We supply mobility equipment to hospitals, schools and public buildings, and our customers ask for a way to take wheelchair users upstairs where no lift can be built. We want a tracked stair-climbing wheelchair carrier, worked by one attendant, that takes the user's own manual chair; we expect to sell 300 a year.

1. Payload 150 kg, chair included, on straight stairs up to 35 degrees with risers up to 175 mm, at 4 m/min or more along the slope.
2. It takes unmodified chairs with rear wheels of 560 to 610 mm and backrest tubes of 22 to 25 mm, 390 to 460 mm apart.
3. If the attendant releases the control, or the power fails, it stops and holds. The attendant can then bring it to a landing without power.
4. It turns by hand on landings. Ready for the stairs, it is at most 1,550 mm long and 800 mm wide.
5. Mass at most 70 kg. For transport by car the tall part comes off without tools.
6. 24 V supply, to suit our chargers, and a drive of 500 W. One charge lasts for 20 storeys of 3 m, fully loaded.
7. The handles bear 400 N downward, and any foot control 800 N.
8. Indoor use, with wet shoes and mopped floors.
9. It must pass ISO 7176-28 before sale.
10. Works cost at most 2,400 euros each; one-off tooling at most 15,000 euros in all.

The maker is a general engineering firm with machining, sheet and tube work, welding, finishing and assembly. Its regular suppliers cover castings, forgings, mouldings, rubber, springs, electronics, woodwork and upholstery.

The designer's answer:

Positions are in mm from the nose (x) and the floor (z), with the column upright.

**1. What the stairs ask for**

I estimate the carrier at 62 kg, so 212 kg gross, or 2,080 N. On 35 degrees, with 0.2 for friction, the tracks must pull 2,080 × (0.574 + 0.164) = 1,535 N. An 18-tooth sprocket of 22.225 pitch has a pitch radius of 63.7 mm, so the shaft needs 98 N m.

Risers of 175 on 35 degrees put the nosings 305 apart. The flat run of 684 spans two such pitches. At the rear the tracks rise at 45 degrees to an idler whose axle is 200 high, above the first nosing, so they can climb on to it.

**2. One motor for both tracks**

Two motors would steer, but need two gearboxes and two brakes, and the tracks could run unequally on the stairs. One cross shaft keeps them together and costs less. The price decides it; the attendant steers by hand on landings.

**3. A drive that holds**

- A planetary gearbox alone is more efficient but would run back. I choose a bought size 50 worm box at 40:1, behind a 6:1 planetary stage.
- At 3,000 rpm the shaft turns at 12.5 rpm, or 5.0 m/min of track.
- At 12 A the motor gives 12 × 0.064 × 240 × 0.56 = 103 N m. From rest, 20 A give 20 × 0.064 × 240 × 0.41 = 126 N m.
- The worm box is rated at 98 N m. That allows a carrier of about 62 kg, which is all that this one weighs, and tighter than the brief's 70. Peaks of 146 N m at the 17 A limit go beyond the rating and are for short moments only.
- The worm locks at rest. A spring-applied 2 N m brake on the motor stops it, and acts through 240:1.
- Each 6005 bearing sees about 1 kN from its track. The worm's 80 mm key bears 146 / 0.0125 = 11.7 kN over 3 × 72 mm, or 54 MPa.
- Without power, a crank turns the worm while the brake is held open by its lever.

**4. A column that leans**

A column fixed for the stairs could not meet a chair standing on the floor. Mine turns on a 20 mm shaft, from upright to 40 degrees back. On 35 degree stairs the passenger then tilts back by 5 degrees. On the level the leaned payload lies at x 759, close to the floor wheels' rocker at 737, so the load rolls almost in balance.

- Upright, the payload lies 216 ahead of the pivot: 1,472 N × 0.216 = 318 N m. With a third added for shocks I design for 425 N m.
- I size the two 5 mm spines in S355 as if they carried all of this, without the foot box. At their narrowest, 38 mm, they would see 425,000 / 2,407 = 177 MPa. The upright stop is met by the foot box's two toes, 3 mm of S235: 425 / 0.038 = 11.2 kN acts 14 below where they are 27.6 wide, and gives 11,200 × 14 / 762 = 206 MPa against 235.
- Leaned on the stairs, the payload pulls forward with about 255 N m. Two pedal hooks hold a 16 mm bar. Their pull acts 140 from the pivot, so they take 1.8 kN between them. A 3 mm nib keeps the pedal locked under load.
- An inductive switch lets the tracks drive only with the hooks closed.
- A gas spring holds the empty column upright, since its weight lies behind the pivot.

**5. Picking up the chair**

Four folding rods take the rear wheels from in front and behind. The front rods lie 3 mm above the floor. Upright, one front rod can take about 700 N; with the wheel 110 outside the arm, a 20 × 2.5 tube sees 77,000 / 537 = 143 MPa, hence S355. Two clamps on a sliding crossbar grip the backrest tubes, and a headrest slides above them.

The column is a 40 × 40 × 2 tube standing in a socket. One knob and one plug free it.

**6. Rolling on landings**

Four 100 mm wheels sit on a rocker that swings 25 degrees each way. Off the floor, springs lift the inner pair inside the tracks, clear of the first step.

**7. Power within the price**

One storey takes 3 / (5 × sin 35°) = 1.05 min at 12 A, or 0.21 Ah. Twenty take 4.2 Ah, or 4.9 with 2 A for controls, brake and contactor. Two sealed lead batteries of 12 Ah suffice when new: at 14 A they give about half of that, 6 Ah. Lithium would save mass, but the price aim rules it out.

**8. Processes for 300 a year**

- Frame, foot and cradle: laser-cut plate, folded sheet and sawn tube, welded and powder-coated. This needs no dies or moulds; most parts locate by holes and edges.
- Cover: 1 mm steel, folded, rolled at the nose and welded. A mould this long would take most of the tooling money. Straight folds follow from this choice.
- Shafts: turned C45, all but the idler shaft ground. Sprockets: turned and milled aluminium.
- Guides, idlers and shoes: acetal, cut or turned, since the tracks slide or run on them.
- Column cap and arm guides: printed PA12, too few for a mould.

**9. Bought parts**

Tracks, reducer, gearmotor, brake, encoder, wheels, bearings, bushes, gas spring, batteries, switches, contactor, knobs, grips and lap belt.

**10. Cables**

- The batteries feed the board through a 30 A fuse.
- Key, stop switch and thumb switch lie in series with the brake and the contactor's coil.
- One control cable crosses the pivot with slack, clamped on both sides.
- Another runs up inside the column, through grommets.

**11. Order of assembly**

1. Weld and coat the frames; screw on the straight guides; fit board, contactor and fuse.
2. Build the drive unit with its shaft and sprockets. Lower it into the open slots of the rails, shim it, tighten the bearing housings, then the saddle.
3. Fit idlers and ramp guides, then the tracks, with the idlers let in.
4. Strap in the batteries. Pin the column foot on its shaft; add the shoes, which press the upper runs down, and only then tension both tracks alike. Add the gas spring.
5. Fit cover, hatch and cradle, then rocker and wheels.
6. Load the column with crossbar and headrest, stand it in its socket and plug it in.

**12. Service**

One knob opens the hatch over batteries and crank. Two bolts behind the idler shaft set the tracks.

**13. Check against the brief**

1. 150 kg on 35 degrees: to be tested as modelled, since 98 N m is needed and 98 allowed, and a little more friction goes beyond the rating; missed with the longer nose and the screw below, whose mass goes beyond it too. They need a stronger worm box, whose size and room have to be worked out. Speed: met, 5.0 m/min at rated motor speed.
2. Chairs: met by geometry for both wheel sizes and the whole range of tubes; the chair has to be rolled backward over the front rods, whose tops are 23 mm high. Whether each chair's frame clears the base, 222 mm high at the hatch's knob, and its footrests clear the longer nose below, is to be tested.
3. Stop and hold: missed on 35 degree stairs, and on gentler ones with 175 mm risers, if the attendant lets go of the handlebar as well, since the carrier can then tip; otherwise to be tested. Moving without power: missed for one attendant on the same stairs, where a second person has to hold the handlebar during cranking; it is also slow, at 10 mm a turn. The longer nose below has to end the tipping and the need for a second person.
4. Size: met as modelled, about 1,385 long and 712 wide; the longer nose has to stay within 1,550. Turning by hand: not shown; the wheels do not swivel and their axles lie 119 apart, so they scrub, and the push that this takes at full load has to be worked out, then tested.
5. Mass: met on the estimate of 62 kg; the longer nose, the screw and the stronger worm box have to share the 8 kg that are left; to be weighed. Column off without tools: met.
6. 24 V and 500 W: met. Twenty storeys: met by calculation with new batteries, 4.9 Ah of about 6; the age at which they have to be changed is still to be worked out.
7. Handles: met; 400 N at a bar's end gives 137 MPa, against 235 for its steel. Pedal: met; 800 N at its tip gives about 130 MPa in the hooks and 195 MPa in the tread where it overhangs them, against 235 for its steel.
8. Wet floors: sealed bearings and coated steel; to be tested.
9. ISO 7176-28: open; the tipping has to be ended by the longer nose first, and the carrier tested with that, the screw and the stronger worm box in place.
10. Cost: not costed, neither the works cost against 2,400 euros nor the tooling against 15,000; both need quotes before release, including any mould for the lugged tracks. The single drive, lead batteries and folded cover serve it.

Trade-offs, of which I accept only the last:

- **It does not stand alone on 35 degrees.** I estimate that the weight's plumb line meets the tracks at x 325, while the lowest nosing can lie at 390. The attendant bears up to 90 N at each step and must never let go. With 175 mm risers the same can happen on gentler stairs: on 30 degrees the nosings are 350 apart, and on 25 degrees 414, so that the lowest can lie at 86 + 414 = 500, with the plumb line at about 450. A nose 65 longer would only just balance it on 35 degrees, as 390 − 65 = 325, so the nose has to grow by more, at the cost of mass and of room on landings; how much has to be worked out for every slope up to 35 degrees, within the 1,550 − 1,385 = 165 that the brief leaves. Neither this, nor the screw below, nor the stronger worm box that their mass calls for is in the model that follows yet, and all three hold up its release.
- **Leaning a full load is heavy.** It starts at 318 / 0.971 = 327 N or more on the handlebar, and a lost grip drops the passenger against a stop. A self-locking screw has to replace the gas spring and move the column, with or without power. At the spring's 68 mm from the pivot it would pull with 425 / 0.068 = 6.3 kN, too much for the tray's 2 mm lip, so it needs stronger seats; its room and drive have to be worked out, and it adds cost and mass.
- **There is no powered steering.**

design.py (build123d, millimetres) builds the pieces and their assembly, and ends with product, the parts list, where each made piece names the folder of its shop programs. Its other words: bodies: what moves as one, the first standing still; joins: how the copies of a body hold; joints: a tree, each at 0 in the pose drawn; stops: copies that meet at the end of a range; loops: pins that close a linkage; couples: gears, screws, belts and cables; rolls: how it runs on the floor; springs: their two ends; cables: drawn only; order: each copy with the way it comes from, and how far; show: about six seconds of the product at work; along: threaded on before the wire is fixed; carries: the load of its use; yearly: how many are made in a year; spec: the ratings, loads, sizes and flows of such a product; drives: what moves each axis; tools: tool points with their payload. Part 1 of 4:

FILE: design.py
"""Tracked stair-climbing wheelchair carrier. The nose is at x = 0, the column stands upright."""

import math

from build123d import *


# ---------------------------------------------------------------- places and outlines

def polar(centre, radius, angle):
    return (centre[0] + radius * math.cos(math.radians(angle)), centre[1] + radius * math.sin(math.radians(angle)))


def step(origin, angle, along, across):
    """A point given along a slanted line and square to it."""
    return polar(polar(origin, along, angle), across, angle + 90)


def bearing(a, b):
    return math.degrees(math.atan2(b[1] - a[1], b[0] - a[0]))


def swung(point, about, angle):
    """A point of the side view, swung backward about a cross axis."""
    return polar(about, math.dist(point, about), bearing(about, point) - angle)


def closed(runs):
    """A face from points (x, y) and arcs (start, middle, end), joined by straight lines."""
    runs, edges = [r if isinstance(r[0], tuple) else (r,) for r in runs], []
    for run, following in zip(runs, runs[1:] + runs[:1]):
        if len(run) == 3:
            edges.append(Edge.make_three_point_arc(*run))
        if math.dist(run[-1], following[0]) > 1e-5:
            edges.append(Edge.make_line(run[-1], following[0]))
    face = Face(Wire(edges))
    return face if face.normal_at().Z > 0 else -face


def rounded(*corners):
    """A polygon; a third number rounds that corner."""
    runs = []
    for before, corner, after in zip(corners[-1:] + corners[:-1], corners, corners[1:] + corners[:1]):
        at, radius = corner[:2], corner[2] if len(corner) > 2 else 0
        back, on = bearing(at, before), bearing(at, after)
        half = ((on - back + 180) % 360 - 180) / 2
        leg, rise = radius / abs(math.tan(math.radians(half))), radius / abs(math.sin(math.radians(half))) - radius
        runs.append((polar(at, leg, back), polar(at, rise, back + half), polar(at, leg, on)) if radius else at)
    return closed(runs)


def wraps(circles):
    """A band drawn anticlockwise round circles (x, y, r), r < 0 for those outside it: where it meets each, and how far it wraps it."""
    ways = [bearing(a, b) - math.degrees(math.asin((b[2] - a[2]) / math.dist(a[:2], b[:2]))) for a, b in zip(circles, circles[1:] + circles[:1])]
    return [(come - 90, (go - come) % 360 if circle[2] >= 0 else -((come - go) % 360)) for circle, come, go in zip(circles, ways[-1:] + ways[:-1], ways)]


def wrapped(*circles):
    return closed([tuple(polar(c, c[2], start + turn * f) for f in (0, 0.5, 1)) if c[2] else c[:2] for c, (start, turn) in zip(circles, wraps(circles))])


def folded(thickness, radius, *line):
    """The section of a folded sheet, from its middle line and inner bend radius."""
    ways = [bearing(a, b) for a, b in zip(line, line[1:])]
    turns = [0, *((b - a + 180) % 360 - 180 for a, b in zip(ways, ways[1:])), 0]
    left, right = ([(*polar(p, side * thickness / 2 / math.cos(math.radians(t / 2)), w + t / 2 + 90), (radius + thickness * (t * side < 0)) if t else 0)
                    for p, w, t in zip(line, ways[:1] + ways, turns)] for side in (1, -1))
    return rounded(*right, *left[::-1])


def bow(a, middle, b):
    """Centre and radius of the arc through three points."""
    arc = Edge.make_three_point_arc(a, middle, b)
    return (arc.arc_center.X, arc.arc_center.Y), arc.radius


def mirrored(*corners):
    """Corners for y > 0, followed by their mirror images."""
    return (*corners, *((c[0], -c[1], *c[2:]) for c in corners[::-1]))


# ---------------------------------------------------------------- sizes; pairs are (x, z) in the side view

SIDES = (-1, 1)  # copy 1 is on the near side
LOW, HIGH = (Align.CENTER, Align.CENTER, Align.MIN), (Align.CENTER, Align.CENTER, Align.MAX)
SKIN, THIN, SHEET, PLATE, THICK, HEAVY = 1, 1.5, 2, 3, 5, 8  # stock thicknesses
CLEAR = {3: 3.4, 4: 4.5, 5: 5.5, 6: 6.6, 8: 9, 10: 11}  # clearance holes, ISO 273
PITCH = {3: 0.5, 4: 0.7, 5: 0.8, 6: 1, 8: 1.25, 10: 1.5}
SLIP = 0.3  # play of a bar in a laser-cut hole
TIGHT, GLUE_GAP = 0.06, 0.4  # interference of a bought plug or bush; play of a printed plug that is bonded in
CHAMFER = 0.5
WELD_NUT = {6: (11, 5, 8, 0.8), 8: (14, 6.5, 10.5, 0.9)}  # DIN 929: across flats, height, the hole for its collar, the collar's height

# Tracks: ISO 5296 XH teeth inside, a lug on every second tooth outside
TRACK_Y, TRACK_W, TRACK_GROOVE, LUG_FLAT, LUG_EDGE = 119, 50, 10, 14, 6.5  # the lugs run out toward the outer edge
TOOTH_PITCH, TOOTH_H, TOOTH_ROOT, TOOTH_TIP, LAND, BACK = 22.225, 6.35, 12.6, 7.9, 1.4, 5
TRACK_TEETH, SPROCKET_TEETH = 94, 18
PITCH_R = SPROCKET_TEETH * TOOTH_PITCH / (2 * math.pi)
TIP_R = PITCH_R - LAND - TOOTH_H
DRIVE = (86, 83)
LUG_TOP = DRIVE[1] - PITCH_R
RUN_WAY, RUN_L = 0.4, 684  # the lower run rises 5 toward its heel, so that the carrier tips back on to its floor wheels
RAMP, RAMP_R, RAMP_LEN = 45, 90, 144
BEND = step(DRIVE, RUN_WAY, RUN_L, RAMP_R - TIP_R)
IDLER = step(BEND, RAMP, RAMP_LEN, TIP_R - RAMP_R)
PIVOT, LEAN = (616, 182), 40
SHOE_R, SHOE_DROP, SHOE_TILT = 220, 16, 12  # holds the upper run down, always on two lugs or three
SHOE_CENTRE = step(PIVOT, SHOE_TILT, 0, SHOE_R - SHOE_DROP)
TRACK_PATH = ((*DRIVE, PITCH_R), (*BEND, RAMP_R + PITCH_R - TIP_R), (*IDLER, PITCH_R), (*SHOE_CENTRE, -SHOE_R - LUG_TOP))

# Frame
HALF = 148  # over the cover
RAIL_Y, RAIL_TOP = 87, 169
RAIL_OUT, SKIRT_OUT = RAIL_Y + PLATE, HALF - SKIN
GUIDE_T, GUIDE_W, GUIDE_RIB = 4, 52, (TRACK_GROOVE - 1, 5)  # the rib runs in the track's groove
GUIDE_START, GUIDE_JOINT, GUIDE_END = 42, RUN_L - 34, RAMP_LEN - 42  # along the run from the sprocket, and along the ramp
LEAD_IN, GUIDE_TIP, RIB_END = 30, GUIDE_START - 4, GUIDE_END - 6  # the guides end in slopes: teeth that a nosing has pressed in ride up them
LEAD_RUN = 1 / math.tan(math.radians(LEAD_IN))  # a slope's length for each mm of its depth
SKI_R, SKI_L, SKI_NOTCH, RIB_NOSE = 8, 9, (12, 5, 2), 4  # the ramp guide's end turns in toward the idler, astride its rib
RUNNER_W, RUNNER_T = SKIRT_OUT - THICK - RAIL_OUT, PLATE
RUNNER_Y = RAIL_OUT + RUNNER_W / 2
GUIDE_SCREWS, HEEL_SCREW, RAMP_SCREWS, GUIDE_SINK = range(60, GUIDE_JOINT, 143), RUN_L - 18, (14, 86), 7  # in the rib, clear of the teeth
GUARD_X, GUARD_Z, GUARD_RISE, GUARD_SCREWS = (119, 784), (21, 41.5), 5, ((128, 36.5), (775, 41.5))
GUARD_TRIM = (3, 2.5, 18)  # on each end of a guard: length, thickness, height
COVER_SCREWS = ((140, 50), (394, 50), (764, 80), (870, 126))
HANDLE, BAR_D = (-14, 100), 12
TRAY_X, TRAY_Z, TRAY_LIPS = (180, 622), 34, (44, 60)
TIE_X, TIE_Z, WIND_HOLE = 21, (112, 152), 12  # the plugged hole lets the hand crank into the worm
SADDLE_SCREWS, SADDLE_X = ((160, 118), (160, 74)), (36, 136)  # behind the sprocket and inside the track
SHIM, SADDLE_HOLE = 0.5, 7  # the drive unit goes in with play and is shimmed; its saddle is tightened last, in coarse holes, where the bearings put it
UNIT_Y = RAIL_Y - SHIM
GEAR_SCREWS = ((350, 126), (378, 126))  # fuse holder and contactor
TAKE_UP, TENSION_Y, TENSION_GAP = 14, 75, 22
WINDOWS = ((402, 66, 482, 148), (498, 66, 580, 148), (650, 78, 690, 150))  # the rails are closed beside the board

# Drive: size 50 worm reducer with an IEC 63 B5 flange, planetary stage, motor, brake and encoder
WORM_RATIO, PLANET_RATIO, MOTOR_RPM, GEAR_YIELD = 40, 6, 3000, 0.56  # a size 50 box bears most at 40:1; 0.41 from rest
MOTOR_AMPS, TORQUE_AN_AMP = (12, 17), 0.064  # for a flight of stairs and at the board's limit, which is 20 A while it starts; N m
WORM_Z, CASE_L, CASE_W, CASE_TOP, CASE_HUB, CASE_BOLTS = 50, 120, 85, 84, 92, (80, 66)
FLANGE_X, FLANGE_D, FLANGE_T, FLANGE_PCD, PILOT_D = 80, 140, 10, 115, 95
PLANET_L, MOTOR_D, MOTOR_L, BRAKE_D, BRAKE_L, BRAKE_PCD, ENCODER_L = 44, 101, 125, 76, 32, 66, 12
SHAFT_D, KEY_W, KEY_H, KEY_SEAT, KEY_HUB, KEY_L, KEY_Y, WORM_KEY_L = 25, 8, 7, 4, 3.3, 32, 112, 80  # DIN 6885 keys
CRANK_HEX, CRANK_SOCKET, CRANK_D, CRANK_THROW, CRANK_LEG = 8, 14, 10, 70, 85  # winds the carrier off the stairs without power
CRANK_AT, CRANK_DROP = (400, -34), 9  # stowed under the hatch: x and y of its tip
DRIVE_BEARING, DRIVE_BEARING_Y = (25, 47, 12), 72  # 6005
HOUSING_D, HOUSING_FLANGE, HOUSING_T, HOUSING_PILOT, HOUSING_BORE, HOUSING_PCD = 56, 78, 8, 44, 38, 67
SHAFT_SPACER, IDLER_SPACER_D = (32, 26), (22, 17.4)
WHEEL_Y, WHEEL_W = 99, 40  # inner face and width of sprockets and idlers
SPROCKET_HUB, SPROCKET_RECESS, SPROCKET_HOLES, SPROCKET_RIB = 37, (40, 8), (6, 76, 22), TRACK_GROOVE - 1
SPROCKET_GAP = (13.8, 7.6, 7.6, 4.2)  # a tooth gap: top, floor, depth, root radius
SHAFT_END = WHEEL_Y + WHEEL_W - SPROCKET_RECESS[1]
SHORT = 0.3  # a shaft ends this much short of what its end screw clamps
END_TAP = {5: 10, 6: 14, 8: 18, 10: 22}  # depth of the threads in shaft ends
IDLER_BEARING, IDLER_SPACER, IDLER_SHAFT_D, IDLER_D, IDLER_RIB, IDLER_BORE = (17, 35, 10), 12, 22, 111.6, (8, 120), 30  # 6003
HOUSING_SEAT, IDLER_SEAT = DRIVE_BEARING[1] - 0.02, IDLER_BEARING[1] - 0.08  # N7 in aluminium, tighter in acetal
IDLER_END = RAIL_OUT + 2 * (IDLER_SPACER + IDLER_BEARING[2])
PIVOT_D, BUSH, RUN = 20, (23, 16.5, 30, 1.5), 0.05  # bush: seat, length, flange, its thickness
SHOE_Y, SHOE_W, SHOE_BORE, SHOE_PIN, SHOE_PIN_HOLE = RAIL_OUT + 0.5, 50, PIVOT_D + 0.25, (15, -9), (4.2, 10)
SHOE_ARC, SHOE_TOE, SHOE_HUB, SHOE_FILLET = 13, 7, 15, 12  # half the track's wrap in degrees, and three radii
SHOE_FLAT = TRACK_Y - TRACK_W / 2 + LUG_FLAT - SHOE_Y
SHOE_TAPER = (SHOE_W - SHOE_FLAT) * (LUG_TOP - LUG_EDGE) / (TRACK_W - LUG_FLAT)
SHOE_PIN_AT = step(PIVOT, SHOE_TILT, *SHOE_PIN)
CIRCLIP = (19, 1.2, 4)  # DIN 471 for 20: groove, thickness, lugs

# Floor wheels on their rocker
FLOOR_D, FLOOR_W, FLOOR_HUB, FLOOR_BORE, FLOOR_PLAY = 100, 32, 36, 12, 0.1
ROCKER, ROCK = (737, 54), 25  # lifted, the inner wheels lie inside the backs of the tracks
OUTER_WHEEL, INNER_WHEEL = (686, FLOOR_D / 2), (805, FLOOR_D / 2)
SPRING_POST, POST_D, POST_L = polar(ROCKER, 27, 90), 8, 20  # two springs lift the inner wheels ahead of the first step
LIFT_Y, LIFT_D, LIFT_WIRE, LIFT_COILS, LIFT_FREE, HOOK_HOLE = 60, 16, 2, 26, 76, 4  # 68 N each on the level, 46 lifted
LIFT_L = SPRING_POST[0] - POST_D / 2 - TRAY_X[1]
BOSS_D, BOSS_Y, ROCKER_SQUARE, ROCKER_TUBE, ROCKER_BOLT, ROCKER_BOLT_Y = 28, 84, 16, (26.9, 3.2), 8.1, 35
OUTER_ARM_Y, INNER_ARM_Y = SKIRT_OUT + BUSH[3] + 0.5, 70.5
ARM_WASHER, JACK_SCREW = (25, 10.5, 4), polar(ROCKER, 17, -90)  # DIN 7349; the small screw plugs the thread that jacks the arm off its square
STUB_SPIGOT, STUB_SHOULDER, STUB_JOURNAL = 14, (20, 11.5), FLOOR_HUB + 0.5

# Cover
SHOULDER_Z, RIDGE_Z, SHOULDER_Y, RIDGE_Y, COVER_END, COVER_R = 172, 206, 87, 43, 588, 2
NOSE_Z, NOSE_R, NOSE_CUT = 100, 62, (95, 142, 12)
OPENING = (338, 78)  # under the hatch
HATCH_FRONT, HATCH_CORNER, HATCH_WIDE, HATCH_KNOB = 293, (332, 97), (490, 114), 304
SIGHT_SLOT = (131, 140, 44, 8)

# Batteries and board
BATTERY, BATTERY_X = (98, 151, 95), (443, 542)
TERMINAL = (26, 66)
STRAP_Y, STRAP_W, STRAP_T = 42, 25, 1.4
STRAP_X = (BATTERY_X[0] - BATTERY[0] / 2, BATTERY_X[1] + BATTERY[0] / 2)
FLOOR_Z = TRAY_Z + SHEET
CUSHION = (180, 22, 12)
BOARD, BOARD_X, BOARD_HOLES, STANDOFF = (140, 120, 1.6), 315, (128, 108), 8
HEAT_PAD, HEAT_PAD_AT = (30, 56), (33, -20)  # under the bridge: it leads the heat into the tray
BOARD_PLUGS = {"minus": (58, 23.6), "plus": (58, 16.4), "motor a": (58, -16.4), "motor b": (58, -23.6),
               "brake": (35, 50), "encoder": (15, 50), "latch": (-5, 50), "contactor": (42, -50), "harness": (-30, -50)}

# Column foot
COLUMN_X, COLUMN, COLUMN_TOP, TUBE_R = 714, 40, 1191, 4
SLEEVE = 45
SLEEVE_FRONT, SLEEVE_BACK = COLUMN_X - SLEEVE / 2, COLUMN_X + SLEEVE / 2
BOX_X, BOX_Y, BOX_TOP, BOX_LOW, BOX_CUT = (686, 809), 76, 331, 272, (35, 305)
SOCKET_Z, WALL_LOW, LOCK_Z = (243, 329), 288, 313
MOUTH_LEG, MOUTH_BAR = 8, 12  # a collar round the socket's mouth: its width at the sides and behind
PIVOT_TUBE, PIVOT_EYE, TOE = (30, 22, 85), 22, (17, 9, 45)  # the toe: its front, back and tip from the pivot
LID_SCREWS, LID_RAIL = ((700, 796), 67), (110, 12)
STOP_SCREW, STOP_SCREW_Y, PIN_D, PIN_Y = (796, 247), 65, 14, 61
LEAN_STOP = swung((STOP_SCREW[0], STOP_SCREW[1] - PIN_D / 2), PIVOT, LEAN)
LUG_L, LUG_W, LUG_BASE, LUG_GAP = 18, 18, 22, 7  # eyes for the gas spring
STRUT_LOW, STRUT_HIGH = (TRAY_X[1] + LUG_L, 50), (703, SOCKET_Z[0] - PLATE - LUG_L)
STRUT_L, STRUT_WAY = math.dist(STRUT_LOW, STRUT_HIGH), bearing(STRUT_LOW, STRUT_HIGH)
KEY_AT, CHARGE_AT, GAUGE_AT, SPEED_AT, PLUG_AT = (782, 36), (766, -42), (762, -4), (718, -44), (722, 50)  # on the lid: x, y
GX_HOLE, KEY_HOLE, GAUGE_CUT, ROCKER_CUT, BIG_ROCKER_CUT = 16.2, 19.2, (20, 42), (19.2, 13), (28.5, 22)
BLOCK_SCREWS = ((728, 310), (740, 310))
BLOCK_SPAN = BLOCK_SCREWS[1][0] - BLOCK_SCREWS[0][0]
CLEAT_SCREW, CLEAT_REACH, CLEAT_WAY = (699, 312), 25, 35
CLEAT_EYE = polar(CLEAT_SCREW, CLEAT_REACH, CLEAT_WAY - 90)
RAIL_CLEAT, RAIL_CLEAT_WAY = (600, 123), 29  # grips the harness before it crosses the pivot
RAIL_CLEAT_EYE = polar(RAIL_CLEAT, CLEAT_REACH, RAIL_CLEAT_WAY - 90)

# Latch
PEDAL, PRESS = (775, 287), 13
CATCH, LOCK_D = (763, 212), 16  # where the lock bar lies in the hooks
HOOK_WAY = bearing(PEDAL, CATCH)
HOOK_PLAY, HOOK_NIB = 3.3, 3  # the stop screws set the play; under load the bar lies behind the square nib, and the pedal is locked
UPRIGHT_STOP = (PIVOT[0] + TOE[1] + LOCK_D / 2, PIVOT[1] - TOE[2] + 7)  # a second bar, which the toes meet
LOCK_BAR, SENSOR = swung(CATCH, PIVOT, LEAN), swung(polar(CATCH, 18, HOOK_WAY), PIVOT, LEAN)
HOOK_Y, SENSOR_TAB_Y, SENSOR_GAP = 16, 34, 1.5
HOOK_FRONT = swung((SLEEVE_BACK, SOCKET_Z[0] - PLATE), PEDAL, -PRESS)[0]
TREAD_X, TREAD_Z, TREAD_W = (800, 870), 270, 46
PEDAL_PIN, PEDAL_HUB = (12, 29), (18, 22.2)
SPRING_Z, SPRING_SEAT, SPRING_D, SPRING_WIRE, SPRING_FREE, SPIGOT = 252, 771, 18, 2.2, 46, (12, 5)  # 84 N fitted, 35 N at the tread

# Cradle
BEAM, BEAM_SIZE, VENT = (633, 253), (60, 30), 4
SEAT_Y, SEAT, BEAM_PAD, BEAM_BOLTS = (SLEEVE / 2 + THICK + BOX_Y - PLATE) / 2, (62, BOX_Y - PLATE - SLEEVE / 2 - THICK), (56, 24, 10), (-20, 20)
ARM_Y, ARM_W = 155, 34
ROD_D, ROD_WALL, ROD_END = 20, 2.5, 356
HINGE_Y, HINGE_OFF, HINGE_WASHER = 200, 21, 2
ROD_DROP = ROD_D / 2 + 0.4
FRONT_ROD, REAR_ROD, HEEL_SLOPE = (413, 13), (791, 226), 30
FRONT_HINGE, REAR_HINGE = step(FRONT_ROD, LEAN, HINGE_OFF, ROD_DROP), step(REAR_ROD, -HEEL_SLOPE, -HINGE_OFF, ROD_DROP)
TONGUE = (-29, 12)
NOTCH = ((TONGUE[1], THICK), (TONGUE[1], 0), (ROD_D / 2 - HINGE_OFF, 0), (ROD_D / 2 - HINGE_OFF, -16))  # an arm's end, from its hinge
FRONT_NOTCH, REAR_NOTCH = [step(FRONT_HINGE, LEAN, u, w) for u, w in NOTCH], [step(REAR_HINGE, -HEEL_SLOPE, -u, w) for u, w in NOTCH]
ARM_PEAK = (688, 307)
ARM_TOP, ARM_HEEL, ARM_BELLY = (FRONT_NOTCH[0], (525, 197), ARM_PEAK), (ARM_PEAK, (726, 275), REAR_NOTCH[0]), (REAR_NOTCH[-1], (580, 163), FRONT_NOTCH[-1])
STRIP_SHORT = 2  # strips end this short of the corners, but the top strip runs on to the front tongue and is welded to it
ROD_STOP = (ARM_W - 2 * THIN, 12.5)  # closes an arm's end, and bears the rod along its length
FOLDS = (118.4, 100.2)  # a front and a rear rod fold until they meet their arm
PEG_D, PEG_Y, PEG_FEET, PEG_BEND, PEG_R = 8, 161, (22, 34), 22, 16

# Column, crossbar and clamps
HANDLE_Z, HANDLE_D, HANDLE_END, GRIP_L, GRIP_D = 1148, 22, 218, 130, 31  # 22 mm cycle grips
HANDLE_HOLE, CAP_H, CAP_DEEP = HANDLE_D + 0.2, 5, 14
CABLE_HOLES, CABLE_HOLE = (404, 1104), 12
SLIDE_STOPS, STOP_PILOT = (558, 1088), 4  # tapping screws
SLEEVE_Z, KNOB_Z = (692, 742), 712
CROSSBAR, CROSSBAR_Z, CROSSBAR_END = 25, 714, 180
CROSSBAR_X = SLEEVE_FRONT - CROSSBAR / 2
BRAKE_Y, ANCHOR_Y, ANCHOR_Z = 171, 146, 677
CLAMP_Y, CLAMP_TILT, CLAMP_ARM, CLAMP_ARM_IN, STOP_SLEEVE, ARM_GUIDE = 272, 5, 18, 79, (20.6, 54, 9), (3, 20)
SLEEVE_BORE = CLAMP_ARM + 0.1
FRICTION_PAD, FRICTION_SQUEEZE = 6.5, 0.6  # passes the nut's thread
CLAMP_SWING = 90 - CLAMP_TILT  # at work the clamps point forward, to the chair's backrest
CLAMP_TOP, UPPER_JAW, LOWER_JAW, JAW_TUBE, JAW_TUBE_TOP = 10, -112, -175, 20, -58  # from the arm's axis
SLID, DRAWN = {-1: 0, 1: -12}, {-1: 0, 1: 15}
JAW_W, JAW_FLAT, JAW_TIP, JAW_BEND, JAW_PAD = 34, 21, 30, 15, (20, 26)
JAW_TRAVEL = round(UPPER_JAW - LOWER_JAW - 2 * (JAW_TIP * math.sin(math.radians(JAW_BEND)) - THICK / 2 * (1 - math.cos(math.radians(JAW_BEND)))), 1)
SCREW_COLLAR, SCREW_THREAD, SCREW_RELIEF, SCREW_STUD, SCREW_PIN = (15, 4), 76, (8, 4), (8, 22, 6.4, 2), 13  # the stud: thread, top, relief and its length
THRUST_WASHER, JAW_WASHER = (18, 10.3, 1.5), (15, 5.3, 1.2)  # the knob is screwed on and pulls against the one; the other ends the jaw's opening
SCREW_Z, KNOB_SEAT = CLAMP_TOP - 0.1, PLATE + THRUST_WASHER[2] + 0.3
SCREW_TIP = SCREW_Z - SCREW_COLLAR[1] - SCREW_THREAD
JAW_NUT_H = 8
JAW_OPEN = round(JAW_TUBE_TOP - JAW_NUT_H - SCREW_TIP, 1)
KNOB_D, KNOB_HEAD, KNOB_HUB, KNOB_LOBES, KNOB_TAP = 52, 14, (18, 13), 9, 20
BELT_W, BELT_T, BELT_GATHERED, ANCHOR_SLOT, ANCHOR_DROP = 46, 1.4, 34, 644, 42
BUCKLE_BARS = ((-160, -153, 503, 511), (-72, -60, 492, 497))  # that the straps go round: y and z

# Headrest
COLLAR_Z, COLLAR_BACK, COLLAR_IN, HEAD_KNOB_Z = (870, 916), 760, 41, 893
BRIDGE, BRIDGE_TAP = (20, 35), 12
GATE = (COLUMN_X + COLLAR_IN / 2 + BRIDGE[0] / 2, HEAD_KNOB_Z)
POST, POST_Z, POST_MITRE = (20, 40), (880, 1046), 45
POST_BACK = COLUMN_X - COLLAR_IN / 2 - PLATE
PAD_X, PAD_Z, PAD_W, PAD_H, PAD_EDGE, PAD_SCREWS = POST_BACK - POST[0] - PLATE, 996, 212, 148, 10, (84, 96)
PAD_BOARD, PAD_FOAM, PAD_CLOTH, PAD_PILOT, PAD_CORNER, PIPING_D = 12, 12, 1, 3.5, 14, 3


# ---------------------------------------------------------------- shared shapes

def tube(width, height, wall, radius):
    with BuildSketch() as section:
        RectangleRounded(width, height, radius)
        RectangleRounded(width - 2 * wall, height - 2 * wall, radius - wall, mode=Mode.SUBTRACT)
    return section.sketch


def ring(outside, inside):
    with BuildSketch() as section:
        Circle(outside / 2)
        Circle(inside / 2, mode=Mode.SUBTRACT)
    return section.sketch


def holes(diameter, *places):
    with BuildSketch() as pattern:
        with Locations(*places):
            Circle(diameter / 2)
    return pattern.sketch


def profile(*corners):
    """Half the section of a round piece: (radius, z)."""
    return Plane.XZ * rounded(*corners)


def shaft_profile(*half):
    """The same for a shaft with two like ends, from its middle outward."""
    return profile(*half, *((r, -z) for r, z in half[::-1]))


def tapped_end(radius, z, thread):
    """The end of a shaft: a chamfer, the face and a tapped hole with the drill's point."""
    core = thread - PITCH[thread]
    drilled = z - END_TAP[thread] - 3 * PITCH[thread]
    return ((radius, z - CHAMFER), (radius - CHAMFER, z), (thread / 2, z), (thread / 2, z - END_TAP[thread]), (core / 2, z - END_TAP[thread]), (core / 2, drilled), (0, drilled - 0.3 * core))


def on_ramp(along, inside):
    """A point by the straight of the ramp, measured from the face that the track slides on."""
    return step(BEND, RAMP, along, inside - RAMP_R)


def on_run(along, inside):
    """The same for the lower run, from the sprocket."""
    return step(DRIVE, RUN_WAY, along, inside - TIP_R)


def ramp_corner(inside):
    return on_run(RUN_L + (RAMP_R - inside) * math.tan(math.radians((RAMP - RUN_WAY) / 2)), inside)


def guide_seats(inside, run=(*GUIDE_SCREWS, HEEL_SCREW)):
    """The guides' screws on a piece drawn in the side view; z points out at the track."""
    places = [(on_run(along, inside), RUN_WAY) for along in run] + [(on_ramp(along, inside), RAMP) for along in RAMP_SCREWS]
    return [Plane((*at, 0), (0, 0, 1), (*polar((0, 0), 1, way - 90), 0)).location for at, way in places]


def ramp_strip(thickness, width, inside, end):
    """A strip that follows the track round its heel and up the ramp; its outer face is this far inside the teeth's tips."""
    middle = inside + thickness / 2
    with BuildPart() as strip:
        extrude(folded(thickness, RAMP_R - inside - thickness, on_run(GUIDE_JOINT + 1, middle), ramp_corner(middle), on_ramp(end, middle)), width / 2, both=True)
    return strip.part


def beam_corner(along, across):
    return step(BEAM, LEAN, along * BEAM_SIZE[0] / 2, across * BEAM_SIZE[1] / 2)


HOUSING_TAPS = [polar((0, 0), HOUSING_PCD / 2, a) for a in (30, 150, 210, 330)]  # reached through the sprocket's holes
HOUSING_SCREWS = [(DRIVE[0] + x, DRIVE[1] + z) for x, z in HOUSING_TAPS]


# ---------------------------------------------------------------- frame; flat pieces are drawn in the side view

def make_rail():
    slot = IDLER_BEARING[0] + SLIP
    with BuildPart() as rail:
        with BuildSketch():
            add(rounded((HANDLE[0] - 12, HANDLE[1] - 12, 10), (20, 84, 20), (*on_run(-30, GUIDE_T), 25), (*ramp_corner(GUIDE_T), RAMP_R - GUIDE_T), (*on_ramp(GUIDE_END + 10, GUIDE_T), 10),
                        (IDLER[0] + 30, IDLER[1] - 24, 8), (IDLER[0] + 30, IDLER[1] + 24, 8), (IDLER[0] - 30, IDLER[1] + 24, 20), (740, RAIL_TOP, 60), (PIVOT[0] + 40, RAIL_TOP, 10),
                        (PIVOT[0] + 18, PIVOT[1] + PIVOT_EYE, 16), (PIVOT[0] - PIVOT_EYE, PIVOT[1] + PIVOT_EYE, 16), (PIVOT[0] - PIVOT_EYE, RAIL_TOP, 4), (32, RAIL_TOP, 6), (HANDLE[0] - 12, HANDLE[1] + 8, 10)))
            for x0, z0, x1, z1 in WINDOWS:
                with Locations(((x0 + x1) / 2, (z0 + z1) / 2)):
                    RectangleRounded(x1 - x0, z1 - z0, 14, mode=Mode.SUBTRACT)
            with Locations((IDLER[0] - 4, IDLER[1])):  # take-up slot with a keyhole for the shaft's middle
                SlotCenterToCenter(TAKE_UP + 2, slot, mode=Mode.SUBTRACT)
            with Locations((DRIVE[0], RAIL_TOP)):  # the drive unit is lowered into this slot
                SlotCenterToCenter(2 * (RAIL_TOP - DRIVE[1]), HOUSING_PILOT + SLIP, rotation=90, mode=Mode.SUBTRACT)
            for size, places in ((IDLER_SHAFT_D + 1, [(IDLER[0] - TAKE_UP - 2, IDLER[1])]), (PIVOT_D + 0.2, [PIVOT]), (BOSS_D + SLIP, [ROCKER]),
                                 (BAR_D + SLIP, [HANDLE]), (LOCK_D + SLIP, [LOCK_BAR, UPRIGHT_STOP]), (PIN_D + SLIP, [LEAN_STOP]),
                                 (CLEAR[5], HOUSING_SCREWS), (SADDLE_HOLE, SADDLE_SCREWS), (CLEAR[4], (*GEAR_SCREWS, RAIL_CLEAT)), (4, [SHOE_PIN_AT])):
                add(holes(size, *places), mode=Mode.SUBTRACT)
        extrude(amount=PLATE)
    return rail.part


def make_runner():  # two rows of holes let it serve on either side
    middle = GUIDE_T + RUNNER_T / 2
    with BuildPart() as runner:
        extrude(folded(RUNNER_T, RAMP_R - GUIDE_T - RUNNER_T, on_run(GUIDE_START, middle), ramp_corner(middle), on_ramp(GUIDE_END, middle)), RUNNER_W / 2, both=True)
        with Locations(*guide_seats(GUIDE_T)), GridLocations(2 * (TRACK_Y - RUNNER_Y), 0, 2, 1):
            Cylinder(1.5, RUNNER_T, align=HIGH, mode=Mode.SUBTRACT)
    return runner.part


def make_skirt():
    front = on_run(GUARD_X[0] + 2 - DRIVE[0], GUIDE_T)
    with BuildPart() as skirt:
        with BuildSketch():
            add(rounded(front, (*ramp_corner(GUIDE_T), RAMP_R - GUIDE_T), on_ramp(GUIDE_END, GUIDE_T), (*on_ramp(GUIDE_END - 24, 32), 8), (830, 104, 30), (LEAN_STOP[0], LEAN_STOP[1] + 21, 15), (748, 92, 30), (704, 92, 30), (640, 58, 40), (front[0], 58, 12)))
            for size, places in ((BOSS_D + SLIP, [ROCKER]), (PIN_D + SLIP, [LEAN_STOP]), (5, COVER_SCREWS), (4, GUARD_SCREWS), (IDLER_RIB[1] + 2, [IDLER])):
                add(holes(size, *places), mode=Mode.SUBTRACT)
        extrude(amount=THICK)
    return skirt.part


def make_tray():
    x0, x1, z = TRAY_X[0] + SHEET / 2, TRAY_X[1] - SHEET / 2, SHEET / 2
    with BuildPart() as tray:
        extrude(Plane.XZ * folded(SHEET, SHEET, (x0, TRAY_LIPS[0]), (x0, z), (x1, z), (x1, TRAY_LIPS[1])), RAIL_Y, both=True)
        with BuildSketch():
            with Locations((BOARD_X, 0)), GridLocations(*BOARD_HOLES, 2, 2):
                Circle(2.1)  # self-clinching standoffs
            with Locations(*[(x + 2 * e, s * STRAP_Y) for x, e in zip(STRAP_X, SIDES) for s in SIDES]):
                SlotCenterToCenter(STRAP_W + 1, 4, rotation=90)  # for the straps
            with Locations(*[(x, 0) for x in BATTERY_X]):
                RectangleRounded(62, 104, 14)
        extrude(amount=SHEET, mode=Mode.SUBTRACT)
        eyes = [(s * LIFT_Y, SPRING_POST[1] - TRAY_Z + e * HOOK_HOLE) for s in SIDES for e in SIDES]  # a rocker spring hooks through each pair
        extrude(Plane.YZ.offset(TRAY_X[1]) * holes(HOOK_HOLE, *eyes), -SHEET, mode=Mode.SUBTRACT)
    return tray.part


def make_nose_tie():
    with BuildPart() as tie:
        Box(TIE_Z[1] - TIE_Z[0], 2 * RAIL_Y, PLATE, align=LOW)
        with Locations((DRIVE[1] + WORM_Z - sum(TIE_Z) / 2, 0)):
            Hole(WIND_HOLE / 2)
    return tie.part


def make_cross_bar():
    with BuildPart() as bar:
        Cylinder(BAR_D / 2, 2 * RAIL_OUT)
    return bar.part


def make_lock_bar():
    with BuildPart() as bar:
        Cylinder(LOCK_D / 2, 2 * RAIL_OUT)
    return bar.part


def make_stop_pin():  # through rail and skirt
    with BuildPart() as pin:
        Cylinder(PIN_D / 2, SKIRT_OUT - PIN_Y, align=LOW)
    return pin.part


def make_rocker_boss():
    length, seat = SKIRT_OUT - BOSS_Y, BUSH[0] / 2
    with BuildPart() as boss:
        revolve(profile((PIVOT_TUBE[1] / 2, 0), (BOSS_D / 2, 0), (BOSS_D / 2, length), (seat + CHAMFER, length), (seat, length - CHAMFER), (seat, length - BUSH[1]), (PIVOT_TUBE[1] / 2, length - BUSH[1])), Axis.Z)
    return boss.part


def make_tension_lug():
    with BuildPart() as lug:
        with BuildSketch():
            add(rounded((TENSION_Y - RAIL_Y, -13), (12, -13, 6), (12, 13, 6), (TENSION_Y - RAIL_Y, 13)))
            Circle(CLEAR[8] / 2, mode=Mode.SUBTRACT)
        extrude(amount=THICK)
    return lug.part


def make_sensor_tab():
    with BuildPart() as tab:
        with BuildSketch():
            add(wrapped((*LOCK_BAR, 5), (*SENSOR, 8.5)))
            add([holes(LOCK_D, LOCK_BAR), holes(8, SENSOR)], mode=Mode.SUBTRACT)
        extrude(amount=THICK)
    return tab.part


def make_strut_lug():
    with BuildPart() as lug:
        with BuildSketch():
            add(wrapped((-LUG_L, -LUG_BASE / 2, 0), (0, 0, LUG_W / 2), (-LUG_L, LUG_BASE / 2, 0)))
            Circle(3 + SLIP / 2, mode=Mode.SUBTRACT)
        extrude(amount=PLATE)
    return lug.part


def guide_section():
    """An extruded wear strip; the teeth slide on y = 0."""
    half, (rib, high) = GUIDE_W / 2, GUIDE_RIB
    corners = ((rib / 2, -high), (rib / 2, 0), (half, 0), (half, GUIDE_T))
    return (*corners, *((-x, y) for x, y in corners[::-1]))


def make_guide():  # z along the run
    high = GUIDE_RIB[1]
    with BuildPart() as guide:
        extrude(Plane.XY.offset(GUIDE_TIP) * rounded(*guide_section()), GUIDE_JOINT - GUIDE_TIP)
        slope = rounded((GUIDE_T, GUIDE_TIP), (-high, GUIDE_TIP), (-high, GUIDE_TIP + (GUIDE_T + high) * LEAD_RUN))
        extrude(Plane.YZ * slope, GUIDE_W / 2, both=True, mode=Mode.SUBTRACT)
        with Locations(*[Plane((0, -high, along), z_dir=(0, -1, 0)) for along in GUIDE_SCREWS]):
            CounterSinkHole(CLEAR[3] / 2, GUIDE_SINK / 2, counter_sink_angle=90)
    return guide.part


def make_ramp_guide():
    middle, way, (wide, deep, radius) = GUIDE_T / 2, RAMP + LEAD_IN, SKI_NOTCH
    knee = on_ramp(GUIDE_END + (SKI_R + middle) * math.tan(math.radians(LEAD_IN / 2)), middle)
    tip = polar(knee, SKI_L, way)
    with BuildPart() as guide:
        add(ramp_strip(GUIDE_T, GUIDE_W, 0, GUIDE_END))
        extrude(folded(GUIDE_T, SKI_R, on_ramp(RIB_END, middle), knee, tip), GUIDE_W / 2, both=True)
        with BuildSketch(Plane((*tip, 0), (0, 0, 1), (*polar((0, 0), 1, way - 90), 0))):
            RectangleRounded(wide, 2 * deep, radius)
        extrude(amount=GUIDE_T, both=True, mode=Mode.SUBTRACT)
        with Locations(*guide_seats(0, [HEEL_SCREW])):
            Hole(CLEAR[3] / 2, GUIDE_T)
    return guide.part


def make_ramp_rib():
    width, high = GUIDE_RIB
    with BuildPart() as rib:
        add(ramp_strip(high, width, -high, RIB_END))
        fillet(rib.faces().sort_by(Axis.Y)[-1].edges().sort_by(Axis.Z)[::3], RIB_NOSE)
        with Locations(*guide_seats(-high, [HEEL_SCREW])):
            CounterSinkHole(CLEAR[3] / 2, GUIDE_SINK / 2, depth=high, counter_sink_angle=90)
    return rib.part


def make_track_guard():
    (x0, x1), (z0, z1) = GUARD_X, GUARD_Z
    with BuildPart() as guard:
        with BuildSketch():
            add(rounded((x0, z0, 2), (x1, z0 + GUARD_RISE, 2), (x1, z1 + GUARD_RISE, 2), (ROCKER[0], z1 + GUARD_RISE), (ROCKER[0], z1), (x0, z1, 2)))
            add([holes(CLEAR[4], *GUARD_SCREWS), holes(BUSH[2] + 2, ROCKER)], mode=Mode.SUBTRACT)
        extrude(amount=SKIN)
    return guard.part


# ---------------------------------------------------------------- drive and running gear

def make_saddle():  # takes the reducer's torque into the rails
    (x0, x1), (x, low) = SADDLE_X, SADDLE_SCREWS[1]
    y, top = UNIT_Y - PLATE / 2, DRIVE[1] + CASE_TOP + PLATE
    cheek = rounded((x0, top), (x0, top - 26, 4), (104, top - 26, 20), (136, 104, 20), (x - 20, low - 14, 6), (x + 13, low - 14, 6), (x + 13, 130, 12), (x1, top - 24, 6), (x1, top))
    with BuildPart() as saddle:
        extrude(Plane.YZ * folded(PLATE, PLATE, (-y, 0), (-y, top - PLATE / 2), (y, top - PLATE / 2), (y, 0)), TRAY_X[0])
        extrude(Plane.XZ * cheek, RAIL_Y + 1, both=True, mode=Mode.INTERSECT)
        with Locations((DRIVE[0], 0)), GridLocations(*CASE_BOLTS, 2, 2):
            Hole(CLEAR[8] / 2)
        extrude(Plane.XZ * holes(WELD_NUT[6][2], *SADDLE_SCREWS), RAIL_Y, both=True, mode=Mode.SUBTRACT)
    return saddle.part


def make_shim():  # drops over the bearing housing's pilot
    front, (x, low) = DRIVE[0] - HOUSING_FLANGE / 2, SADDLE_SCREWS[1]
    with BuildPart() as shim:
        with BuildSketch():
            add(rounded((front, low - 16, 4), (x + 12, low - 16, 4), (x + 12, 130, 12), (SADDLE_X[1], RAIL_TOP - 4, 6), (front, RAIL_TOP - 4, 4)))
            with Locations((DRIVE[0], 0)):
                SlotCenterToCenter(2 * DRIVE[1], HOUSING_PILOT + 1, rotation=90, mode=Mode.SUBTRACT)
            add([holes(CLEAR[6], *HOUSING_SCREWS), holes(SADDLE_HOLE + 1, *SADDLE_SCREWS)], mode=Mode.SUBTRACT)
        extrude(amount=SHIM)
    return shim.part


def make_drive_shaft():
    with BuildPart() as shaft:
        revolve(shaft_profile(*tapped_end(SHAFT_D / 2, SHAFT_END - SHORT, 10)), Axis.Z)
        with BuildSketch(Plane((SHAFT_D / 2 - KEY_SEAT, 0, 0), (0, 0, 1), (1, 0, 0))):
            SlotOverall(WORM_KEY_L, KEY_W)
            with Locations((-KEY_Y, 0), (KEY_Y, 0)):
                SlotOverall(KEY_L, KEY_W)
        extrude(amount=KEY_SEAT, mode=Mode.SUBTRACT)
    return shaft.part


def make_bearing_housing():  # z = 0 on its flange's face
    end, seat, bore = DRIVE_BEARING_Y - UNIT_Y - 1, HOUSING_SEAT / 2, HOUSING_BORE / 2
    floor = end + 1 + DRIVE_BEARING[2]
    with BuildPart() as housing:
        revolve(profile((seat + 1, end), (HOUSING_D / 2, end), (HOUSING_D / 2, -HOUSING_T), (HOUSING_FLANGE / 2, -HOUSING_T), (HOUSING_FLANGE / 2, 0), (HOUSING_PILOT / 2, 0),
                        (HOUSING_PILOT / 2, PLATE - CHAMFER), (HOUSING_PILOT / 2 - CHAMFER, PLATE), (bore, PLATE), (bore, floor), (seat, floor), (seat, end + 1)), Axis.Z)
        with Locations(*HOUSING_TAPS):
            Hole(2.5)
    return housing.part


def make_shaft_spacer():
    with BuildPart() as spacer:
        extrude(ring(*SHAFT_SPACER), DRIVE_BEARING_Y - CASE_HUB / 2)
    return spacer.part


def sprocket_gap():
    """One tooth gap, open to the outside."""
    top, floor, depth, root = SPROCKET_GAP
    r = PITCH_R - LAND
    return mirrored((r - depth, floor / 2, root), (r + depth / 4, top / 2 + (top - floor) / 8))


def make_sprocket():  # z = 0 on its inner face
    hub, (recess, deep), (count, pcd, size) = DRIVE_BEARING_Y + DRIVE_BEARING[2] - WHEEL_Y, SPROCKET_RECESS, SPROCKET_HOLES
    bore, r = SHAFT_D / 2, PITCH_R - LAND
    with BuildPart() as sprocket:
        revolve(profile((bore + CHAMFER, hub), (SPROCKET_HUB / 2, hub), (SPROCKET_HUB / 2, 0), (r, 0), (r, WHEEL_W), (recess / 2, WHEEL_W), (recess / 2, WHEEL_W - deep), (bore, WHEEL_W - deep), (bore, hub + CHAMFER)), Axis.Z)
        with BuildSketch(Plane.XY, Plane.XY.offset((WHEEL_W + SPROCKET_RIB) / 2)):  # the rib between the two rows runs in the track's groove
            with PolarLocations(0, SPROCKET_TEETH):
                add(rounded(*sprocket_gap()))
        extrude(amount=(WHEEL_W - SPROCKET_RIB) / 2, mode=Mode.SUBTRACT)
        with BuildSketch(Plane.XY.offset(hub)):
            with PolarLocations(pcd / 2, count, 180 / count):
                Circle(size / 2)
            Rectangle(bore + KEY_HUB, KEY_W, align=(Align.MIN, Align.CENTER))
        extrude(amount=WHEEL_W - hub, mode=Mode.SUBTRACT)
    return sprocket.part


def make_idler_shaft():
    with BuildPart() as shaft:
        revolve(shaft_profile((IDLER_SHAFT_D / 2, RAIL_Y), (IDLER_BEARING[0] / 2, RAIL_Y), *tapped_end(IDLER_BEARING[0] / 2, IDLER_END - SHORT, 8)), Axis.Z)
        extrude(Plane.YZ * holes(8, (0, -TENSION_Y), (0, TENSION_Y)), IDLER_SHAFT_D, both=True, mode=Mode.SUBTRACT)
    return shaft.part


IDLER_WEB = (RAIL_OUT + IDLER_SPACER + IDLER_BEARING[2] - WHEEL_Y, RAIL_OUT + 2 * IDLER_SPACER + IDLER_BEARING[2] - WHEEL_Y)


def make_idler():
    seat, r, (rib, rib_d), (web0, web1) = IDLER_SEAT / 2, IDLER_D / 2, IDLER_RIB, IDLER_WEB
    with BuildPart() as idler:
        revolve(profile((seat + 1, 0), (r - 1, 0), (r, 1), (r, (WHEEL_W - rib) / 2), (rib_d / 2, (WHEEL_W - rib) / 2), (rib_d / 2, (WHEEL_W + rib) / 2), (r, (WHEEL_W + rib) / 2), (r, WHEEL_W - 1), (r - 1, WHEEL_W),
                        (seat + 1, WHEEL_W), (seat, WHEEL_W - 1), (seat, web1), (IDLER_BORE / 2, web1), (IDLER_BORE / 2, web0), (seat, web0), (seat, 1)), Axis.Z)
    return idler.part


def make_idler_spacer():
    with BuildPart() as spacer:
        extrude(ring(*IDLER_SPACER_D), IDLER_SPACER)
    return spacer.part


PIVOT_CLIP_Y = SHOE_Y + SHOE_W + 0.3


def make_pivot_shaft():
    r, groove, z0, z1 = (PIVOT_D - RUN) / 2, CIRCLIP[0] / 2, PIVOT_CLIP_Y, PIVOT_CLIP_Y + CIRCLIP[1] + 0.1
    with BuildPart() as shaft:
        revolve(shaft_profile((r, z0), (groove, z0), (groove, z1), (r, z1), *tapped_end(r, SKIRT_OUT, 5)), Axis.Z)
    return shaft.part


def shoe_arcs(drop, out=0):
    """Toe, face and toe, then the hub between its fillets; drop lowers the face, out moves all of them outward."""
    centre = (0, SHOE_R - SHOE_DROP)
    toes = [polar(centre, SHOE_R - SHOE_TOE, s * SHOE_ARC - 90) for s in SIDES]
    back = swung(toes[1], (0, 0), SHOE_TILT)[1]  # the wing's back lies level, under the cover
    rise = SHOE_TILT + math.degrees(math.asin((back + SHOE_FILLET) / (SHOE_HUB + SHOE_FILLET)))
    right, left = (polar((0, 0), SHOE_HUB + SHOE_FILLET, a) for a in (rise, 180 - rise))
    arcs = ((toes[0], SHOE_TOE + drop + out, -180 - SHOE_TILT, -90 - SHOE_ARC), (centre, SHOE_R + drop + out, -90 - SHOE_ARC, SHOE_ARC - 90),
            (toes[1], SHOE_TOE + drop + out, SHOE_ARC - 90, SHOE_TILT), (right, SHOE_FILLET - out, SHOE_TILT - 90, rise - 180),
            ((0, 0), SHOE_HUB + out, rise, 180 - rise), (left, SHOE_FILLET - out, -rise, -90 - SHOE_TILT))
    return [tuple(polar(at, radius, a) for a in (start, (start + end) / 2, end)) for at, radius, start, end in arcs]


def make_shoe():  # about the pivot shaft; its face tapers with the lugs, and turns up at each end
    with BuildPart() as shoe:
        loft([Pos(0, 0, z) * closed(shoe_arcs(drop)) for z, drop in ((0, 0), (SHOE_FLAT, 0), (SHOE_W, SHOE_TAPER))], ruled=True)
        Hole(SHOE_BORE / 2)
        extrude(holes(SHOE_PIN_HOLE[0], *[(s * SHOE_PIN[0], SHOE_PIN[1]) for s in SIDES]), SHOE_PIN_HOLE[1], mode=Mode.SUBTRACT)
    return shoe.part


ROCKER_END = OUTER_ARM_Y + HEAVY - SHORT
ROCKER_HOLES = Plane.XZ * holes(ROCKER_BOLT, (0, -ROCKER_BOLT_Y), (0, ROCKER_BOLT_Y))


def make_rocker_shaft():
    with BuildPart() as shaft:
        revolve(shaft_profile(*tapped_end((PIVOT_D - RUN) / 2, ROCKER_END, 10)), Axis.Z)
        with Locations(*[(0, 0, s * (OUTER_ARM_Y + 5)) for s in SIDES]), PolarLocations(ROCKER_SQUARE / 2 + 2, 4):
            Box(4, PIVOT_D, 10, mode=Mode.SUBTRACT)  # squares for the outer arms
        extrude(ROCKER_HOLES, PIVOT_D, both=True, mode=Mode.SUBTRACT)
    return shaft.part


def make_rocker_tube():
    outside, wall = ROCKER_TUBE
    with BuildPart() as hub:
        extrude(ring(outside, outside - 2 * wall), BOSS_Y - 0.5, both=True)
        extrude(ROCKER_HOLES, outside, both=True, mode=Mode.SUBTRACT)
    return hub.part


def make_inner_arm():  # its back meets the stop pin as the wheel rises, its horn the lock bar as it drops
    def edge(bar, size, turn, along, radius):
        """A circle of the outline, on the edge that meets this bar."""
        return (*step(ROCKER, bearing(ROCKER, bar) + turn * ROCK, math.dist(ROCKER, bar) + along, turn * (size / 2 + radius)), radius)
    with BuildPart() as arm:
        with BuildSketch():
            add(wrapped((*INNER_WHEEL, 15), edge(LEAN_STOP, PIN_D, -1, 4, 6), edge(LEAN_STOP, PIN_D, -1, -40, -12), (*SPRING_POST, 10),
                        edge(LOCK_BAR, LOCK_D, 1, -16, -4), edge(LOCK_BAR, LOCK_D, 1, 4, 9), (*ROCKER, 24)))
            add([holes(ROCKER_TUBE[0] + SLIP, ROCKER), holes(STUB_SPIGOT + 0.2, INNER_WHEEL), holes(POST_D + 0.2, SPRING_POST)], mode=Mode.SUBTRACT)
        extrude(amount=THICK)
    return arm.part


def make_spring_post():  # z = 0 on the arm's inner face; the spring hooks into its cross hole
    with BuildPart() as post:
        extrude(Plane.XY.offset(-THICK) * holes(POST_D, (0, 0)), THICK + POST_L)
        extrude(Plane.XZ * holes(3, (0, INNER_ARM_Y - LIFT_Y)), POST_D, both=True, mode=Mode.SUBTRACT)
    return post.part


def make_rocker_spring():  # with a hook at each end
    with BuildPart() as spring:
        extrude(ring(LIFT_D, LIFT_D - 2 * LIFT_WIRE), LIFT_L)
    return spring.part


def make_outer_arm():
    with BuildPart() as arm:
        with BuildSketch() as eye:
            with Locations(ROCKER):
                Circle(PIVOT_D / 2 + 0.1)
                Rectangle(ROCKER_SQUARE + 0.2, ROCKER_SQUARE + 0.2, mode=Mode.INTERSECT)
        with BuildSketch() as outline:
            add(wrapped((*ROCKER, 23), (*OUTER_WHEEL, 16)))
            add([eye.sketch, holes(STUB_SPIGOT + 0.2, OUTER_WHEEL), holes(4, JACK_SCREW)], mode=Mode.SUBTRACT)
        extrude(outline.sketch, HEAVY)
    return arm.part


def make_stub_axle():
    shoulder, length = STUB_SHOULDER
    journal = (FLOOR_BORE - FLOOR_PLAY) / 2
    with BuildPart() as axle:
        revolve(profile((0, -THICK), (STUB_SPIGOT / 2, -THICK), (STUB_SPIGOT / 2, 0), (shoulder / 2, 0), (shoulder / 2, length), (journal, length), *tapped_end(journal, length + STUB_JOURNAL, 6)), Axis.Z)
    return axle.part


def make_battery_cushion():
    with BuildPart() as cushion:
        extrude(rounded(*mirrored((-CUSHION[0] / 2, CUSHION[1] / 2, 2), (CUSHION[0] / 2, CUSHION[1] / 2, 2))), CUSHION[2])
    return cushion.part


def make_control_board():
    with BuildPart() as board:
        with BuildSketch():
            Rectangle(*BOARD[:2])
            with GridLocations(*BOARD_HOLES, 2, 2):
                Circle(1.6, mode=Mode.SUBTRACT)
        extrude(amount=BOARD[2])
    return board.part


# ---------------------------------------------------------------- cover

def under_ridge(depth):
    """All that lies deeper than this under the cover's top."""
    drop = depth * math.tan(math.atan2(RIDGE_Z - SHOULDER_Z, SHOULDER_Y - RIDGE_Y) / 2)
    half = ((SKIRT_OUT, NOSE_Z), (SKIRT_OUT, SHOULDER_Z - depth), (SHOULDER_Y - drop, SHOULDER_Z - depth, COVER_R + depth), (RIDGE_Y - drop, RIDGE_Z - depth, COVER_R + SKIN - depth))
    with BuildPart() as room:
        extrude(Plane.YZ * rounded(*half, *((-c[0], *c[1:]) for c in half[::-1])), COVER_END)
    return room.part

def cover_room():
    """The inside of the cover: the ridge runs out in a round nose."""
    centre, r = (NOSE_R, RIDGE_Z - NOSE_R), NOSE_R - SKIN
    with BuildPart() as room:
        extrude(Plane.XZ * closed([(SKIN, 0), (COVER_END, 0), (COVER_END, RIDGE_Z + 9), (NOSE_R, RIDGE_Z + 9), tuple(polar(centre, r, a) for a in (90, 135, 180))]), HALF, both=True)
        add(under_ridge(SKIN), mode=Mode.INTERSECT)
    return room.part


def upper_faces(solid):
    return [f for f in solid.faces() if f.normal_at().Z > 0.7 and abs(f.normal_at().X) < 1e-6]


def sheet_on(faces):
    return Solid.thicken(Shell(faces), SKIN)


def make_cover_top():
    x, y = OPENING
    with BuildPart(mode=Mode.PRIVATE) as room:
        add(cover_room())
        extrude(rounded(*mirrored((x, y), (COVER_END + 1, y))), RIDGE_Z, mode=Mode.SUBTRACT)
    with BuildPart() as top:
        add(sheet_on(upper_faces(room.part)))
        with Locations((HATCH_KNOB, 0)):
            Hole(3.2)  # self-clinching nut
    return top.part


def make_cover_nose():
    y, z, r = NOSE_CUT
    with BuildPart() as nose:
        add(sheet_on([f for f in cover_room().faces() if f.normal_at().X < -0.1]))
        extrude(Plane.YZ * rounded((-y - 8, NOSE_Z - 5), (y + 8, NOSE_Z - 5), (y + 8, NOSE_Z), (y, NOSE_Z, 6), (y, z, r), (-y, z, r), (-y, NOSE_Z, 6), (-y - 8, NOSE_Z)), 5, both=True, mode=Mode.SUBTRACT)
    return nose.part


def make_side_plate():
    x, z, length, width = SIGHT_SLOT
    low, high = 42, 72
    with BuildPart() as plate:
        with BuildSketch():
            add(wrapped((NOSE_R, RIDGE_Z - NOSE_R, NOSE_R), (NOSE_R, low + NOSE_R, NOSE_R), (620, low + 40, 40), (704, high - 30, -30), (824, high + 66, 66), (*IDLER, 55), (692, 175 + 70, -70),
                        (PIVOT[0] + 10, PIVOT[1] - 14, 27), (COVER_END - 12, SHOULDER_Z + 20, -20), (2 * NOSE_R, SHOULDER_Z, 0)))
            with Locations((0, SHOULDER_Z)):
                Rectangle(2 * NOSE_R, NOSE_R, align=(Align.MIN, Align.MIN), mode=Mode.SUBTRACT)
            add(holes(CLEAR[5], *COVER_SCREWS, PIVOT), mode=Mode.SUBTRACT)
            with Locations((x, z)):
                SlotOverall(length, width, rotation=90, mode=Mode.SUBTRACT)
        extrude(amount=SKIN)
    return plate.part


def make_hatch():
    with BuildPart(mode=Mode.PRIVATE) as room:
        add(under_ridge(0))
        extrude(rounded(*mirrored((HATCH_FRONT, RIDGE_Y + 3), HATCH_CORNER, HATCH_WIDE, (COVER_END, HATCH_WIDE[1], 6))), RIDGE_Z + 9, mode=Mode.INTERSECT)
    with BuildPart() as hatch:
        add(sheet_on(upper_faces(room.part)))
        with Locations((HATCH_KNOB, 0)):
            Hole(CLEAR[5] / 2)
    return hatch.part


# ---------------------------------------------------------------- column foot and latch

def make_foot_box():
    front, back = BOX_X
    y, x = BOX_Y - PLATE / 2, back - PLATE / 2
    heel, toe, reach = TOE
    side = rounded((PIVOT[0] - toe, PIVOT[1] - reach, 4), (PIVOT[0] + toe, PIVOT[1] - reach, 4), (PIVOT[0] + toe, PIVOT[1] - 24, 8), (696, 220, 60), (732, 234, 60), (772, BOX_LOW, 40), (back + 1, BOX_LOW),
                   (back + 1, BOX_TOP), (front, BOX_TOP), (front, 294, 6), beam_corner(1, 0.7), beam_corner(1, -1), beam_corner(-0.9, -1),
                   (PIVOT[0] - PIVOT_EYE, PIVOT[1] + 14, 14), (PIVOT[0] - PIVOT_EYE, PIVOT[1] - 12, 14), (PIVOT[0] - heel, PIVOT[1] - 26))
    with BuildPart() as box:
        extrude(folded(PLATE, PLATE, (PIVOT[0] - 30, -y), (x, -y), (x, y), (PIVOT[0] - 30, y)), BOX_TOP)
        extrude(Plane.XZ * side, BOX_Y + 1, both=True, mode=Mode.INTERSECT)
        extrude(Plane.XZ * holes(PIVOT_TUBE[0] + SLIP, PIVOT), BOX_Y, both=True, mode=Mode.SUBTRACT)
        extrude(Plane.XZ * holes(CLEAR[3], *BLOCK_SCREWS), BOX_Y, mode=Mode.SUBTRACT)
        extrude(Plane.XZ * holes(CLEAR[4], CLEAT_SCREW), BOX_Y, mode=Mode.SUBTRACT)
        extrude(Plane.XZ * holes(PEDAL_PIN[0] + 2, PEDAL), -BOX_Y, mode=Mode.SUBTRACT)  # way in for the pedal's pin
        extrude(Plane.YZ.offset(back - PLATE) * rounded((-BOX_CUT[0], 0), (BOX_CUT[0], 0), (*BOX_CUT, 3), (-BOX_CUT[0], BOX_CUT[1], 3)), PLATE, mode=Mode.SUBTRACT)
    return box.part


def make_foot_wall():
    y = BOX_Y - PLATE
    with BuildPart() as wall:
        with BuildSketch():
            add(rounded((-y, WALL_LOW), (y, WALL_LOW), (y, BOX_TOP), (-y, BOX_TOP)))
            add(holes(WELD_NUT[8][2], (0, LOCK_Z)), mode=Mode.SUBTRACT)
        extrude(amount=PLATE)
    return wall.part


def make_spine():
    with BuildPart() as spine:
        with BuildSketch():
            add(rounded((PIVOT[0] - PIVOT_EYE, PIVOT[1] - PIVOT_EYE, 20), (PIVOT[0] + 14, PIVOT[1] - PIVOT_EYE, 20), (690, 234, 20), (SLEEVE_BACK + 6, 234, 10), (PEDAL[0] + 14, PEDAL[1] - 10, 12), (PEDAL[0] + 14, PEDAL[1] + 12, 12),
                        (SLEEVE_BACK - 8, 308, 6), (SLEEVE_FRONT, 308), (SLEEVE_FRONT, WALL_LOW), (680, WALL_LOW, 10), beam_corner(1, 0.5), beam_corner(1, -1), beam_corner(-0.9, -1), (PIVOT[0] - PIVOT_EYE, PIVOT[1] + 14, 14)))
            add([holes(PIVOT_TUBE[0] + SLIP, PIVOT), holes(PEDAL_PIN[0] + 0.2, PEDAL)], mode=Mode.SUBTRACT)
        extrude(amount=THICK)
    return spine.part


def make_socket():
    with BuildPart() as socket:
        extrude(tube(SLEEVE, SLEEVE, SHEET, TUBE_R), SOCKET_Z[1] - SOCKET_Z[0])
        extrude(Plane.YZ * holes(CLEAR[8], (0, LOCK_Z - SOCKET_Z[0])), -SLEEVE, mode=Mode.SUBTRACT)
    return socket.part


def make_socket_collar():  # backs the socket's rear wall where the column bears on it
    half, wide, front = SLEEVE / 2, (SLEEVE + SLIP) / 2, TUBE_R - SLEEVE / 2
    with BuildPart() as collar:
        with BuildSketch():
            add(rounded(*mirrored((front, half + MOUTH_LEG, 2), (half + MOUTH_BAR, half + MOUTH_LEG, MOUTH_BAR))))
            add(rounded(*mirrored((front, wide), (half, wide, TUBE_R))), mode=Mode.SUBTRACT)
        extrude(amount=THICK)
    return collar.part


def make_socket_floor():
    with BuildPart() as floor:
        Box(SLEEVE, SLEEVE, PLATE, align=LOW)
        with Locations((10, 0)):
            Hole(3)  # drain
    return floor.part


def make_pivot_tube():
    outside, bore, end = PIVOT_TUBE
    seat = BUSH[0] / 2
    with BuildPart() as hub:
        revolve(shaft_profile((outside / 2, end), (seat + CHAMFER, end), (seat, end - CHAMFER), (seat, end - BUSH[1]), (bore / 2, end - BUSH[1])), Axis.Z)
    return hub.part


def make_stop_tab():
    wall = BOX_Y - PLATE - STOP_SCREW_Y
    back = BOX_X[1] - PLATE - STOP_SCREW[0]
    with BuildPart() as tab:
        with BuildSketch():
            add(rounded((-12, -12, 6), (back, -12), (back, wall, PLATE), (-12, wall)))
            Circle(4, mode=Mode.SUBTRACT)
        extrude(amount=HEAVY)
    return tab.part


LID_MIDDLE = sum(LID_SCREWS[0]) / 2


def make_lid_rail():
    with BuildPart() as rail:
        Box(*LID_RAIL, THICK, align=LOW)
        with Locations(*[(x - LID_MIDDLE, 0) for x in LID_SCREWS[0]]):
            Hole(2)
    return rail.part
